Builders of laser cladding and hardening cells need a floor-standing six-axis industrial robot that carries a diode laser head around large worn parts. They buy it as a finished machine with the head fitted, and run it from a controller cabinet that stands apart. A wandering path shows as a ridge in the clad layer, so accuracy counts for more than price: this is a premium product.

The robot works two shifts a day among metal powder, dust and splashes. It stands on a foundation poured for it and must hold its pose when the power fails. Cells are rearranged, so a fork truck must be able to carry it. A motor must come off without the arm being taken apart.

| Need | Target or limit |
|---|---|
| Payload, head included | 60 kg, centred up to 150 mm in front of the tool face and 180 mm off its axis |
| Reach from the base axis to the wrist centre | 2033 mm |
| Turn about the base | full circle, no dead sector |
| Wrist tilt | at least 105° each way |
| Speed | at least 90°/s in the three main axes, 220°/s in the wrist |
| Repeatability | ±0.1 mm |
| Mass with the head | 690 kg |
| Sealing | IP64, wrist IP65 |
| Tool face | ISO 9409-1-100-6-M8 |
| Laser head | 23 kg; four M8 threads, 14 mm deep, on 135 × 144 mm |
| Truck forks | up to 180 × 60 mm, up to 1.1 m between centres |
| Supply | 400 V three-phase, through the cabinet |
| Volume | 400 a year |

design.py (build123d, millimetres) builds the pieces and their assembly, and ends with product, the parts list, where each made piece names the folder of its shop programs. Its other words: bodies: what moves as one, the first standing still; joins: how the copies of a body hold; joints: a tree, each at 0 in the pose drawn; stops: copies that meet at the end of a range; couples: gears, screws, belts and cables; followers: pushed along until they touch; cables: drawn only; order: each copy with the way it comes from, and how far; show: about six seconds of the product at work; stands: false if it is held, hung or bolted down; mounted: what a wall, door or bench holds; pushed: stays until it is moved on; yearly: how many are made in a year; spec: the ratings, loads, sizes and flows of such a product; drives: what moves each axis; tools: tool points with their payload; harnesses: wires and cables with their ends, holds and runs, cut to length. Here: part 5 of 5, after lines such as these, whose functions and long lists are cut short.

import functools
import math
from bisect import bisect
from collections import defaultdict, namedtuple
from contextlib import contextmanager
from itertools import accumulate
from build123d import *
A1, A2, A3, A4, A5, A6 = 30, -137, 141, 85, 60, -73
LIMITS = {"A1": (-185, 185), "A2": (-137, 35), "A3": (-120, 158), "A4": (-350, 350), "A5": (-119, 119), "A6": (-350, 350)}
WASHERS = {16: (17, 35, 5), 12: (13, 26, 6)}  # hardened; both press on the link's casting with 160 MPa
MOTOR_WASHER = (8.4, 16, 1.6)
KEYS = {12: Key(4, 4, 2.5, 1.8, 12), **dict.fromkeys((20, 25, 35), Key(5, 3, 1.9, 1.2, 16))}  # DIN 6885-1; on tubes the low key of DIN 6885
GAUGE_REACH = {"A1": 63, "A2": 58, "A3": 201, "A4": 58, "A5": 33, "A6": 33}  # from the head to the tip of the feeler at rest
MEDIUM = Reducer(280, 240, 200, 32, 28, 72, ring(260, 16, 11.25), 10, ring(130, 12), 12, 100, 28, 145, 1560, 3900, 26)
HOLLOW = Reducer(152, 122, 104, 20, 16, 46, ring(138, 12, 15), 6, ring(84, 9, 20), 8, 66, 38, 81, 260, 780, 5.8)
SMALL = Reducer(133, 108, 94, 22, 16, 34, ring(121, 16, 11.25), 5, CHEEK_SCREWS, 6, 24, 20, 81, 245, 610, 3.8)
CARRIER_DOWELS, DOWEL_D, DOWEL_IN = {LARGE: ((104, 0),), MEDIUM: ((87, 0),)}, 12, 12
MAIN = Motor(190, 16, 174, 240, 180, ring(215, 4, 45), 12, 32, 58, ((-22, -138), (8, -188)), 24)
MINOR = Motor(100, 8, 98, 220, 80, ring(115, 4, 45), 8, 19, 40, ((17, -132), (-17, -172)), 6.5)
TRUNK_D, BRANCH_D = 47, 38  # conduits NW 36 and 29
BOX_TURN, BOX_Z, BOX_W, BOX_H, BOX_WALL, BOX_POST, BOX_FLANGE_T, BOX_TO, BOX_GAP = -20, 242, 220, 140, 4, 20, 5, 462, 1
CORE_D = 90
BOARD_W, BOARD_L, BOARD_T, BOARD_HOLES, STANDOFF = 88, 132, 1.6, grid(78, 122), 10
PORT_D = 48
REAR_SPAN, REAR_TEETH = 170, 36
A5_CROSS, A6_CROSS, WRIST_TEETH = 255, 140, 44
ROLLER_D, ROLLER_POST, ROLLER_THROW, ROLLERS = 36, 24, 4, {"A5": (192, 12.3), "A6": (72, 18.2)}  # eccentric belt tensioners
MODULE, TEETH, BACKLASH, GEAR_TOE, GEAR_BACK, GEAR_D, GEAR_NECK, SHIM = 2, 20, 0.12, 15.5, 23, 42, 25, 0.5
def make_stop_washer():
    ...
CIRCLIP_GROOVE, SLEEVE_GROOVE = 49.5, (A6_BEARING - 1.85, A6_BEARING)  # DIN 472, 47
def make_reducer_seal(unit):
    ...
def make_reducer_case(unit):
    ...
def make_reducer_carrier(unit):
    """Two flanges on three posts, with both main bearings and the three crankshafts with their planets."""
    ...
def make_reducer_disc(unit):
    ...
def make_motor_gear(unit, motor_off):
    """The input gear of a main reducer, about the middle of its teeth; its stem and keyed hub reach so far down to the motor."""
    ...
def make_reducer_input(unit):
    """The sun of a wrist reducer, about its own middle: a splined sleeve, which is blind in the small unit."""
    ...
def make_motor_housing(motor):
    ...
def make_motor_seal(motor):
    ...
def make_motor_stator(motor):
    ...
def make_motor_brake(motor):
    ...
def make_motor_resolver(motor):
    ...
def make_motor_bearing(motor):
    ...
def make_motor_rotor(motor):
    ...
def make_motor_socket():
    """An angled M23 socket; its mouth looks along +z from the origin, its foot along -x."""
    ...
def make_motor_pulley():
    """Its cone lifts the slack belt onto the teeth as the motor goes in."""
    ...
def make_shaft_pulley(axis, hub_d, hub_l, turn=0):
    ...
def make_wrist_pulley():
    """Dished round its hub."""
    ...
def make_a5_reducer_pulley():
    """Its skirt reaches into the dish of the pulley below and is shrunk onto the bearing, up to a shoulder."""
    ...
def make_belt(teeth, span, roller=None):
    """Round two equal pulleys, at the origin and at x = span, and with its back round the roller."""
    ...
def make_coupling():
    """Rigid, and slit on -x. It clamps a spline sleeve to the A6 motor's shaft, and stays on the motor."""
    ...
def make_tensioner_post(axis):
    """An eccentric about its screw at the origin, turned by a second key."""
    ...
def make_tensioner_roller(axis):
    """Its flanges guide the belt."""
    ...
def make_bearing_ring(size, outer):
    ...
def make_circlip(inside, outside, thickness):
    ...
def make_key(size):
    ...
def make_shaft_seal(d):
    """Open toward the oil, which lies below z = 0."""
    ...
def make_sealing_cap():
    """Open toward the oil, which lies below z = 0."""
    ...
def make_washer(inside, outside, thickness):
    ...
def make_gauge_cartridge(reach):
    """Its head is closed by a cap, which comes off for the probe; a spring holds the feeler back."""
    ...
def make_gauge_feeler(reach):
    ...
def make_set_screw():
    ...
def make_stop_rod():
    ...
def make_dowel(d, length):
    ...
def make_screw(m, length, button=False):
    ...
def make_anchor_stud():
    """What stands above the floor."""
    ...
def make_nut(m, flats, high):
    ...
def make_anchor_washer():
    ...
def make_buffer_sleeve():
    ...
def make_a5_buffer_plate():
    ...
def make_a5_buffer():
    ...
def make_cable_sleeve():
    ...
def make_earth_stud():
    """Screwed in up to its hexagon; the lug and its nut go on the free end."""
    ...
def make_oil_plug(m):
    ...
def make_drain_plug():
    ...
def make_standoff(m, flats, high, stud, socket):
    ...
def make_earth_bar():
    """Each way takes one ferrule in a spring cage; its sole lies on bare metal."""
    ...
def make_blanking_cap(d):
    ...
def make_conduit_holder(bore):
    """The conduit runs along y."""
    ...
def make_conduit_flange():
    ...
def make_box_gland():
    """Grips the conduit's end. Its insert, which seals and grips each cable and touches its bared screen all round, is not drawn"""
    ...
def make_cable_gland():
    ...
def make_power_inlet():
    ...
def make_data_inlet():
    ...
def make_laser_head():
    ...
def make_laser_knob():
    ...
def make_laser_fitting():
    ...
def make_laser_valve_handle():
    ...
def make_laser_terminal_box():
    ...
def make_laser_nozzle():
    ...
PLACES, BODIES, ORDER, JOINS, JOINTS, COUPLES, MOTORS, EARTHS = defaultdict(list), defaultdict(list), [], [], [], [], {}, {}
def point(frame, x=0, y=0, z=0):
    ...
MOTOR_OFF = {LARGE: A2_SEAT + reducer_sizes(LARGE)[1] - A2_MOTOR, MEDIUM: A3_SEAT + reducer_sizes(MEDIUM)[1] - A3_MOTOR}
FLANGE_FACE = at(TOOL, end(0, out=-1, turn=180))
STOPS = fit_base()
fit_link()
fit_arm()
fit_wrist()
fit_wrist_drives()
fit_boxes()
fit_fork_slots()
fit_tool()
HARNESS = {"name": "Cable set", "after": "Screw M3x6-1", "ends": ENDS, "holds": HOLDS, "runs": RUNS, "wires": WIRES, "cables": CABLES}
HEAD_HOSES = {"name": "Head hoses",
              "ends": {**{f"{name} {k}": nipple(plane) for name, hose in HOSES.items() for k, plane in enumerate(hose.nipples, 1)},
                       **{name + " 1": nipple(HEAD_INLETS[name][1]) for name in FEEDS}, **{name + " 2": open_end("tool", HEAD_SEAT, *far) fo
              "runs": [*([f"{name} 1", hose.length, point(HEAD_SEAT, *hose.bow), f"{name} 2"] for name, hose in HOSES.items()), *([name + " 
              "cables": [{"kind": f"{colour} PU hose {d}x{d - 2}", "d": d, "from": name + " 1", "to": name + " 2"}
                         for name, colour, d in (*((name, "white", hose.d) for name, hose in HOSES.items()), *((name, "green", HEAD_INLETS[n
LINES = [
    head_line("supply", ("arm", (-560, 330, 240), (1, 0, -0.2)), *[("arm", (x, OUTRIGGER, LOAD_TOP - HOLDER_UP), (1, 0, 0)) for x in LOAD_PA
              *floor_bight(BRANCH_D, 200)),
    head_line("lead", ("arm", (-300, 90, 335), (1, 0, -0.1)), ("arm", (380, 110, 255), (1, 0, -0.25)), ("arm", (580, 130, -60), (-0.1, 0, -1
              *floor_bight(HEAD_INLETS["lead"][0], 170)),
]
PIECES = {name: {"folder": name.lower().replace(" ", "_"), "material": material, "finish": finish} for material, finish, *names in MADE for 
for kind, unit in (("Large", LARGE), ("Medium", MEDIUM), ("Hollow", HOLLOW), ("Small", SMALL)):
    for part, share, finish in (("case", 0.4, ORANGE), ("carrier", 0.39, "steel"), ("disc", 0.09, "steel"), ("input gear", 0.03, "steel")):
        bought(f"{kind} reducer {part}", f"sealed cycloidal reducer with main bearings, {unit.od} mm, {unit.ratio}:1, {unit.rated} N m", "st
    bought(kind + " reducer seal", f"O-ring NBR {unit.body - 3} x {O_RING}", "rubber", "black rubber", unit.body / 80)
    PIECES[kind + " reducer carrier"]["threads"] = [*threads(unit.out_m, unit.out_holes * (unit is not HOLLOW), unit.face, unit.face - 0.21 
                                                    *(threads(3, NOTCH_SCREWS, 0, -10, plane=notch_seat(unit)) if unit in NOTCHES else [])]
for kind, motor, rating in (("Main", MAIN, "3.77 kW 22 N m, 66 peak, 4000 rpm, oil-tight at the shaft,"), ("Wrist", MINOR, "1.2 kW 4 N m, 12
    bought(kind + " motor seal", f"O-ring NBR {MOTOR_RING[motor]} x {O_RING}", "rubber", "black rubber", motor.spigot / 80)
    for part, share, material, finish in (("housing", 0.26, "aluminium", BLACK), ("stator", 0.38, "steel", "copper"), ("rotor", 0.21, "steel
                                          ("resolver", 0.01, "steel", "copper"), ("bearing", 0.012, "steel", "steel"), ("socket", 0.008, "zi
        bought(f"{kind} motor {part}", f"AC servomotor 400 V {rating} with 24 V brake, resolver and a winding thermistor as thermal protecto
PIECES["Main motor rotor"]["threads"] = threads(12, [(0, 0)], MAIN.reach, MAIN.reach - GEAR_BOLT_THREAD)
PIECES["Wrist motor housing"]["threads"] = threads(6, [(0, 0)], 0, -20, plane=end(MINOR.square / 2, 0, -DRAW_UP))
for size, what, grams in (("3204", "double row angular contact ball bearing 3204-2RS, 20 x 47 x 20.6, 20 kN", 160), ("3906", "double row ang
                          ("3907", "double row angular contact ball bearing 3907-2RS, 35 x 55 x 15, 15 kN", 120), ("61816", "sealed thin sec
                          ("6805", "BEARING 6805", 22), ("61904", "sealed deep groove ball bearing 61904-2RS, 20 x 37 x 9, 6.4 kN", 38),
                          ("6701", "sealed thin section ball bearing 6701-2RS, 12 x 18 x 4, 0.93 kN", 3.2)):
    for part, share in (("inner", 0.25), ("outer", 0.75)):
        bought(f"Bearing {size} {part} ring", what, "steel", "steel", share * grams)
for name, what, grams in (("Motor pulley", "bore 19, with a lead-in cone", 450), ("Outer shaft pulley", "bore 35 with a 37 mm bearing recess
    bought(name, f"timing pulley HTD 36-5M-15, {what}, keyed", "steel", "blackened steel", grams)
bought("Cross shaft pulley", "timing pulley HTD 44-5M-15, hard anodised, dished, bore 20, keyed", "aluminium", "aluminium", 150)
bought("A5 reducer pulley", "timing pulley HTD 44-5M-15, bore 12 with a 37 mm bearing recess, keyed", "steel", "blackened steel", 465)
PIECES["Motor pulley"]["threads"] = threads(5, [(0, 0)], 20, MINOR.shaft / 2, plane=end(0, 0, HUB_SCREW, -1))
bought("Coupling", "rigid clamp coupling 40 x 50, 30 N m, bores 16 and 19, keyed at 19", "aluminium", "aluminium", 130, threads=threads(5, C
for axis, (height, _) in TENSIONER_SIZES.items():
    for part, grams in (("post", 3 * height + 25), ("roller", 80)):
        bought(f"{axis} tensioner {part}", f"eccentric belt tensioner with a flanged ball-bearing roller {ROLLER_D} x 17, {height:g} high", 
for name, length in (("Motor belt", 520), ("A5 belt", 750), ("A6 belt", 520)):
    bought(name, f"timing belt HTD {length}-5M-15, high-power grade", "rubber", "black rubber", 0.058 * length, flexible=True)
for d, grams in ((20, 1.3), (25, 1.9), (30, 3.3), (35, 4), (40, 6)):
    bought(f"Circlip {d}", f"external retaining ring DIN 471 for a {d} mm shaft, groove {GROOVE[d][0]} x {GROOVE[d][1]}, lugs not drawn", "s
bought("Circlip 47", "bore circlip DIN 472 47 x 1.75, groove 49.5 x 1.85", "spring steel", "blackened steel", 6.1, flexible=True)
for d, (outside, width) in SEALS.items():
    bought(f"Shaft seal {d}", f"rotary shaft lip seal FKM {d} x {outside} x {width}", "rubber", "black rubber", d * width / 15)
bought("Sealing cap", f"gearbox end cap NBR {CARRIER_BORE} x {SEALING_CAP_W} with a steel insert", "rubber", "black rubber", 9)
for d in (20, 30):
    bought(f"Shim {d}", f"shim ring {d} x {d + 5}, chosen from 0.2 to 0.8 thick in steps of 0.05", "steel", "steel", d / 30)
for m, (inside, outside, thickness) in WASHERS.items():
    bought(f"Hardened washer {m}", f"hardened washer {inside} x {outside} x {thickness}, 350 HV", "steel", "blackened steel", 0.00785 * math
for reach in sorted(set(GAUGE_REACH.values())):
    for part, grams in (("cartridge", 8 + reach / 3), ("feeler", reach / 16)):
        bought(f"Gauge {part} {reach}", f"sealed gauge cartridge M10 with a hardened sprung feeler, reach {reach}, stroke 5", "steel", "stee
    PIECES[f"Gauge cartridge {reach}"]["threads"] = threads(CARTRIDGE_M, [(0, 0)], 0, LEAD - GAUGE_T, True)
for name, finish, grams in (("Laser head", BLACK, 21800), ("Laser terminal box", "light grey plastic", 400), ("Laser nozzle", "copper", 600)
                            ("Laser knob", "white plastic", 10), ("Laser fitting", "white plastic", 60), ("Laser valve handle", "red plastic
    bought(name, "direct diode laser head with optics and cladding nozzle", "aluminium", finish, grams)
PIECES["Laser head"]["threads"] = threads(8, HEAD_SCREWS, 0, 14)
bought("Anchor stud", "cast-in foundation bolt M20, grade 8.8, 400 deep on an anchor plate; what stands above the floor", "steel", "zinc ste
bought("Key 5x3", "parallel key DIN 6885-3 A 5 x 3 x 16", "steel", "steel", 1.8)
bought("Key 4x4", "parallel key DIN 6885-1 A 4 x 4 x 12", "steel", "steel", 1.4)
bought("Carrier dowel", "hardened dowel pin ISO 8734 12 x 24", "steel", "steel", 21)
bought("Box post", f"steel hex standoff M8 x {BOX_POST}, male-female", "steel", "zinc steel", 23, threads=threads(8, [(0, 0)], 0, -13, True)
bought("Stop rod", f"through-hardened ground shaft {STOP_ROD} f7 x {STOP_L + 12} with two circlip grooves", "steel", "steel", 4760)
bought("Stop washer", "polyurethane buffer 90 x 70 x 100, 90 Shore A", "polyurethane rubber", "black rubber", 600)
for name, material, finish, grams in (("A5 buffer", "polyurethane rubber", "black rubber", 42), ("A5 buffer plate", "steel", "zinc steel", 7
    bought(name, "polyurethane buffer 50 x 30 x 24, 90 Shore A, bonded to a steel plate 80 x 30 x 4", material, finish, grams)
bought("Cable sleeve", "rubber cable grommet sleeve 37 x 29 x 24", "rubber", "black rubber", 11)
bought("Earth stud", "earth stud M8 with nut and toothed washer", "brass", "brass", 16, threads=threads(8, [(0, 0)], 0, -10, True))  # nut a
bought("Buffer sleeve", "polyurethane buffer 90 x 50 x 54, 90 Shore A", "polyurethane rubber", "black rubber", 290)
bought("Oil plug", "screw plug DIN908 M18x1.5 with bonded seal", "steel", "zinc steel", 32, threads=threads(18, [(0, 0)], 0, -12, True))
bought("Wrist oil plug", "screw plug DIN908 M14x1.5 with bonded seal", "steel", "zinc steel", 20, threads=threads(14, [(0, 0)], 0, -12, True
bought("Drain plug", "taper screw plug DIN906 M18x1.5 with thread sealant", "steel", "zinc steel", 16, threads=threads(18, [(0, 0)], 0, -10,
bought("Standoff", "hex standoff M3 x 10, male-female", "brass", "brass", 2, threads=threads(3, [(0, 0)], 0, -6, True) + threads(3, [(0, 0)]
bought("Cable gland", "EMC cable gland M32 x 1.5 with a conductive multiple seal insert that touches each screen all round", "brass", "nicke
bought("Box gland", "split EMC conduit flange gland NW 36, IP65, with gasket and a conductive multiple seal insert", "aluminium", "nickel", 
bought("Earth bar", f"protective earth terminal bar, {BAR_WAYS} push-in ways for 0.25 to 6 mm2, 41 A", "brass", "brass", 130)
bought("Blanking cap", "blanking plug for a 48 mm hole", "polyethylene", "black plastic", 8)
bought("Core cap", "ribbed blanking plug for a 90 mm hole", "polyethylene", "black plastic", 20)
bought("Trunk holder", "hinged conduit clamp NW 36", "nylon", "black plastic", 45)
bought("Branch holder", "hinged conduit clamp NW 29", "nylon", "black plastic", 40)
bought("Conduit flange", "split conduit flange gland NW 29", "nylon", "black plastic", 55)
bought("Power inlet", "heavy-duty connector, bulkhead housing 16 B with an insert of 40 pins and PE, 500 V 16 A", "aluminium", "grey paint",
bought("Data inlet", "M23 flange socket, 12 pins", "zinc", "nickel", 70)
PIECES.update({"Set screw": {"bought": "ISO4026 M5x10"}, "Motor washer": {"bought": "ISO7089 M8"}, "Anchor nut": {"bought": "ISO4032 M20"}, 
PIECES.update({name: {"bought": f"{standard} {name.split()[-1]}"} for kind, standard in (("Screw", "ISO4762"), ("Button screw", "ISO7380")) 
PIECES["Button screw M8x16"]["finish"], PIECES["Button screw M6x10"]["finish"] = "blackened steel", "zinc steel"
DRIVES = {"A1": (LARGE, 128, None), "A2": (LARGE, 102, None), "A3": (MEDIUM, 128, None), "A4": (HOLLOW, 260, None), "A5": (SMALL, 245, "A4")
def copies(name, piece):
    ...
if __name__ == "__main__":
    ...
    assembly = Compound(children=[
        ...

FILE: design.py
        *copies("Medium reducer seal", make_reducer_seal(MEDIUM)),  # Medium reducer seal
        *copies("Medium reducer carrier", make_reducer_carrier(MEDIUM)),  # Medium reducer carrier
        *copies("Medium reducer disc", make_reducer_disc(MEDIUM)),  # Medium reducer disc
        *copies("Medium reducer input gear", make_motor_gear(MEDIUM, MOTOR_OFF[MEDIUM])),  # Medium reducer input gear
        *copies("Hollow reducer case", make_reducer_case(HOLLOW)),  # Hollow reducer case
        *copies("Hollow reducer seal", make_reducer_seal(HOLLOW)),  # Hollow reducer seal
        *copies("Hollow reducer carrier", make_reducer_carrier(HOLLOW)),  # Hollow reducer carrier
        *copies("Hollow reducer disc", make_reducer_disc(HOLLOW)),  # Hollow reducer disc
        *copies("Hollow reducer input gear", make_reducer_input(HOLLOW)),  # Hollow reducer input gear
        *copies("Small reducer case", make_reducer_case(SMALL)),  # Small reducer case
        *copies("Small reducer seal", make_reducer_seal(SMALL)),  # Small reducer seal
        *copies("Small reducer carrier", make_reducer_carrier(SMALL)),  # Small reducer carrier
        *copies("Small reducer disc", make_reducer_disc(SMALL)),  # Small reducer disc
        *copies("Small reducer input gear", make_reducer_input(SMALL)),  # Small reducer input gear
        *copies("Main motor housing", make_motor_housing(MAIN)),  # Main motor housing
        *copies("Main motor seal", make_motor_seal(MAIN)),  # Main motor seal
        *copies("Main motor stator", make_motor_stator(MAIN)),  # Main motor stator
        *copies("Main motor rotor", make_motor_rotor(MAIN)),  # Main motor rotor
        *copies("Main motor brake", make_motor_brake(MAIN)),  # Main motor brake
        *copies("Main motor resolver", make_motor_resolver(MAIN)),  # Main motor resolver
        *copies("Main motor bearing", make_motor_bearing(MAIN)),  # Main motor bearing
        *copies("Main motor socket", make_motor_socket()),  # Main motor socket
        *copies("Wrist motor housing", make_motor_housing(MINOR)),  # Wrist motor housing
        *copies("Wrist motor seal", make_motor_seal(MINOR)),  # Wrist motor seal
        *copies("Wrist motor stator", make_motor_stator(MINOR)),  # Wrist motor stator
        *copies("Wrist motor rotor", make_motor_rotor(MINOR)),  # Wrist motor rotor
        *copies("Wrist motor brake", make_motor_brake(MINOR)),  # Wrist motor brake
        *copies("Wrist motor resolver", make_motor_resolver(MINOR)),  # Wrist motor resolver
        *copies("Wrist motor bearing", make_motor_bearing(MINOR)),  # Wrist motor bearing
        *copies("Wrist motor socket", make_motor_socket()),  # Wrist motor socket
        *copies("Bearing 3204 inner ring", make_bearing_ring("3204", False)),  # Bearing 3204 inner ring
        *copies("Bearing 3204 outer ring", make_bearing_ring("3204", True)),  # Bearing 3204 outer ring
        *copies("Bearing 3906 inner ring", make_bearing_ring("3906", False)),  # Bearing 3906 inner ring
        *copies("Bearing 3906 outer ring", make_bearing_ring("3906", True)),  # Bearing 3906 outer ring
        *copies("Bearing 61816 inner ring", make_bearing_ring("61816", False)),  # Bearing 61816 inner ring
        *copies("Bearing 61816 outer ring", make_bearing_ring("61816", True)),  # Bearing 61816 outer ring
        *copies("Bearing 3907 inner ring", make_bearing_ring("3907", False)),  # Bearing 3907 inner ring
        *copies("Bearing 3907 outer ring", make_bearing_ring("3907", True)),  # Bearing 3907 outer ring
        *copies("Bearing 6805 inner ring", make_bearing_ring("6805", False)),  # Bearing 6805 inner ring
        *copies("Bearing 6805 outer ring", make_bearing_ring("6805", True)),  # Bearing 6805 outer ring
        *copies("Bearing 61904 inner ring", make_bearing_ring("61904", False)),  # Bearing 61904 inner ring
        *copies("Bearing 61904 outer ring", make_bearing_ring("61904", True)),  # Bearing 61904 outer ring
        *copies("Bearing 6701 inner ring", make_bearing_ring("6701", False)),  # Bearing 6701 inner ring
        *copies("Bearing 6701 outer ring", make_bearing_ring("6701", True)),  # Bearing 6701 outer ring
        *copies("Shaft seal 12", make_shaft_seal(12)),  # Shaft seal 12
        *copies("Shaft seal 25", make_shaft_seal(25)),  # Shaft seal 25
        *copies("Shaft seal 30", make_shaft_seal(30)),  # Shaft seal 30
        *copies("Shim 20", make_washer(20.1, 25, SHIM)),  # Shim 20
        *copies("Shim 30", make_washer(30.1, 35, SHIM)),  # Shim 30
        *copies("Motor pulley", make_motor_pulley()),  # Motor pulley
        *copies("Outer shaft pulley", make_shaft_pulley("A4", 42, 6)),  # Outer shaft pulley
        *copies("Middle shaft pulley", make_shaft_pulley("A5", 29, 3, -A4)),  # Middle shaft pulley
        *copies("Cross shaft pulley", make_wrist_pulley()),  # Cross shaft pulley
        *copies("A5 reducer pulley", make_a5_reducer_pulley()),  # A5 reducer pulley
        *copies("A5 tensioner post", make_tensioner_post("A5")),  # A5 tensioner post
        *copies("A5 tensioner roller", make_tensioner_roller("A5")),  # A5 tensioner roller
        *copies("A6 tensioner post", make_tensioner_post("A6")),  # A6 tensioner post
        *copies("A6 tensioner roller", make_tensioner_roller("A6")),  # A6 tensioner roller
        *copies("Motor belt", make_belt(REAR_TEETH, REAR_SPAN)),  # Motor belt
        *copies("A5 belt", make_belt(WRIST_TEETH, A5_CROSS, ROLLERS["A5"])),  # A5 belt
        *copies("A6 belt", make_belt(WRIST_TEETH, A6_CROSS, ROLLERS["A6"])),  # A6 belt
        *copies("Circlip 20", make_circlip(19, 24.2, 1.2)),  # Circlip 20
        *copies("Circlip 25", make_circlip(23.9, 29.9, 1.2)),  # Circlip 25
        *copies("Circlip 30", make_circlip(28.6, 35, 1.5)),  # Circlip 30
        *copies("Circlip 35", make_circlip(33, 40.8, 1.5)),  # Circlip 35
        *copies("Circlip 40", make_circlip(37.5, 46.3, 1.75)),  # Circlip 40
        *copies("Circlip 47", make_circlip(43, CIRCLIP_GROOVE, 1.75)),  # Circlip 47
        *copies("Stop rod", make_stop_rod()),  # Stop rod
        *copies("Tool pin", make_dowel(8, 16)),  # Tool pin
        *copies("Carrier dowel", make_dowel(DOWEL_D, 2 * DOWEL_IN)),  # Carrier dowel
        *copies("Box post", make_standoff(8, 13, BOX_POST, 13, 14)),  # Box post
        *copies("Box gland", make_box_gland()),  # Box gland
        *copies("Earth bar", make_earth_bar()),  # Earth bar
        *copies("Trunk holder", make_conduit_holder(TRUNK_D)),  # Trunk holder
        *copies("Branch holder", make_conduit_holder(BRANCH_D)),  # Branch holder
        *copies("Conduit flange", make_conduit_flange()),  # Conduit flange
        *copies("Cable gland", make_cable_gland()),  # Cable gland
        *copies("Power inlet", make_power_inlet()),  # Power inlet
        *copies("Data inlet", make_data_inlet()),  # Data inlet
        *copies("Coupling", make_coupling()),  # Coupling
        *copies("Key 5x3", make_key(KEYS[20])),  # Key 5x3
        *copies("Key 4x4", make_key(KEYS[12])),  # Key 4x4
        *copies("Set screw", make_set_screw()),  # Set screw

        *copies("Gauge cartridge 63", make_gauge_cartridge(GAUGE_REACH["A1"])),  # Gauge cartridge 63
        *copies("Gauge feeler 63", make_gauge_feeler(GAUGE_REACH["A1"])),  # Gauge feeler 63
        *copies("Gauge cartridge 58", make_gauge_cartridge(GAUGE_REACH["A2"])),  # Gauge cartridge 58
        *copies("Gauge feeler 58", make_gauge_feeler(GAUGE_REACH["A2"])),  # Gauge feeler 58
        *copies("Gauge cartridge 201", make_gauge_cartridge(GAUGE_REACH["A3"])),  # Gauge cartridge 201
        *copies("Gauge feeler 201", make_gauge_feeler(GAUGE_REACH["A3"])),  # Gauge feeler 201
        *copies("Gauge cartridge 33", make_gauge_cartridge(GAUGE_REACH["A5"])),  # Gauge cartridge 33
        *copies("Gauge feeler 33", make_gauge_feeler(GAUGE_REACH["A5"])),  # Gauge feeler 33
        *copies("A5 buffer", make_a5_buffer()),  # A5 buffer
        *copies("A5 buffer plate", make_a5_buffer_plate()),  # A5 buffer plate
        *copies("Cable sleeve", make_cable_sleeve()),  # Cable sleeve
        *copies("Earth stud", make_earth_stud()),  # Earth stud
        *copies("Motor washer", make_washer(*MOTOR_WASHER)),  # Motor washer
        *copies("Hardened washer 12", make_washer(*WASHERS[12])),  # Hardened washer 12
        *copies("Hardened washer 16", make_washer(*WASHERS[16])),  # Hardened washer 16
        *copies("Stop washer", make_stop_washer()),  # Stop washer
        *copies("Buffer sleeve", make_buffer_sleeve()),  # Buffer sleeve
        *copies("Oil plug", make_oil_plug(18)),  # Oil plug
        *copies("Wrist oil plug", make_oil_plug(14)),  # Wrist oil plug
        *copies("Drain plug", make_drain_plug()),  # Drain plug
        *copies("Sealing cap", make_sealing_cap()),  # Sealing cap
        *copies("Standoff", make_standoff(3, 5.5, STANDOFF, 6, 7)),  # Standoff
        *copies("Blanking cap", make_blanking_cap(PORT_D)),  # Blanking cap
        *copies("Core cap", make_blanking_cap(CORE_D)),  # Core cap
        *copies("Laser head", make_laser_head()),  # Laser head
        *copies("Laser terminal box", make_laser_terminal_box()),  # Laser terminal box
        *copies("Laser nozzle", make_laser_nozzle()),  # Laser nozzle
        *copies("Laser knob", make_laser_knob()),  # Laser knob
        *copies("Laser fitting", make_laser_fitting()),  # Laser fitting
        *copies("Laser valve handle", make_laser_valve_handle()),  # Laser valve handle
        *copies("Anchor nut", make_nut(20, 30, 18)),  # Anchor nut
        *copies("Anchor stud", make_anchor_stud()),  # Anchor stud
        *copies("Anchor washer", make_anchor_washer()),  # Anchor washer
        *copies("Screw M3x6", make_screw(3, 6)),  # Screw M3x6
        *copies("Screw M3x16", make_screw(3, 16)),  # Screw M3x16
        *copies("Screw M4x10", make_screw(4, 10)),  # Screw M4x10
        *copies("Screw M4x12", make_screw(4, 12)),  # Screw M4x12
        *copies("Screw M4x16", make_screw(4, 16)),  # Screw M4x16
        *copies("Screw M5x16", make_screw(5, 16)),  # Screw M5x16
        *copies("Screw M5x25", make_screw(5, 25)),  # Screw M5x25
        *copies("Screw M6x16", make_screw(6, 16)),  # Screw M6x16
        *copies("Screw M6x20", make_screw(6, 20)),  # Screw M6x20
        *copies("Screw M6x25", make_screw(6, 25)),  # Screw M6x25
        *copies("Screw M6x30", make_screw(6, 30)),  # Screw M6x30
        *copies("Screw M6x40", make_screw(6, 40)),  # Screw M6x40
        *copies("Screw M6x90", make_screw(6, 90)),  # Screw M6x90
        *copies("Screw M8x16", make_screw(8, 16)),  # Screw M8x16
        *copies("Screw M8x20", make_screw(8, 20)),  # Screw M8x20
        *copies("Screw M8x25", make_screw(8, 25)),  # Screw M8x25
        *copies("Screw M8x30", make_screw(8, 30)),  # Screw M8x30
        *copies("Screw M8x70", make_screw(8, 70)),  # Screw M8x70
        *copies("Screw M10x50", make_screw(10, 50)),  # Screw M10x50
        *copies("Screw M12x35", make_screw(12, 35)),  # Screw M12x35
        *copies("Screw M12x55", make_screw(12, 55)),  # Screw M12x55
        *copies("Screw M12x60", make_screw(12, 60)),  # Screw M12x60
        *copies("Screw M12x200", make_screw(12, 200)),  # Screw M12x200
        *copies("Screw M16x45", make_screw(16, 45)),  # Screw M16x45
        *copies("Screw M16x55", make_screw(16, 55)),  # Screw M16x55
        *copies("Screw M16x60", make_screw(16, 60)),  # Screw M16x60
        *copies("Button screw M4x10", make_screw(4, 10, button=True)),  # Button screw M4x10
        *copies("Button screw M4x25", make_screw(4, 25, button=True)),  # Button screw M4x25
        *copies("Button screw M6x10", make_screw(6, 10, button=True)),  # Button screw M6x10
        *copies("Button screw M8x16", make_screw(8, 16, button=True)),  # Button screw M8x16
        *copies("Button screw M8x25", make_screw(8, 25, button=True)),  # Button screw M8x25
    ])

product = {
    "name": "Six-axis industrial robot with a laser cladding head",
    "yearly": 400,
    "pieces": PIECES,
    "bodies": dict(BODIES),
    "joins": JOINS,
    "joints": sorted(JOINTS, key=lambda joint: joint["name"] not in LIMITS),
    "couples": COUPLES,
    "stops": STOPS,
    "followers": [{"joint": "A1 stop", "between": ["Stop slider-1", "A1 stop pin-1"], "pushed": True}],
    "drives": [{"joint": axis, "by": MOTORS[axis]["by"], "rated": unit.rated, "peak": unit.peak, "speed": speed, "brake": True, **({"with": other} if other else {})}
               for axis, (unit, speed, other) in DRIVES.items()],
    "tools": [{"on": "Tool flange-1", "at": point(FLANGE_FACE), "payload_kg": 60}],
    "harnesses": [HARNESS, HEAD_HOSES],
    "cables": LINES,
    "order": ORDER,
    "show": [
        {"move": {"A2": 62, "A3": -41, "A4": -A4, "A5": -35, "A6": -A6}, "seconds": 1.5},
        {"move": {"A1": 60}, "seconds": 1.2},
        {"move": {"A2": 85, "A3": -75, "A5": -46}, "seconds": 0.8},
        {"move": {"A1": 0}, "seconds": 1.2},
        {"move": {"A2": 0, "A3": 0, "A4": 0, "A5": 0, "A6": 0}, "seconds": 1.5},
    ],
    "stands": False,
    "mounted": ["Base frame-1", *(name for name in BODIES["base"] if name.startswith("Anchor stud"))],
    "spec": {"grams": 690000, "volts": 400, "mates": [["Tool flange-1", "PCD 100"]]},
}
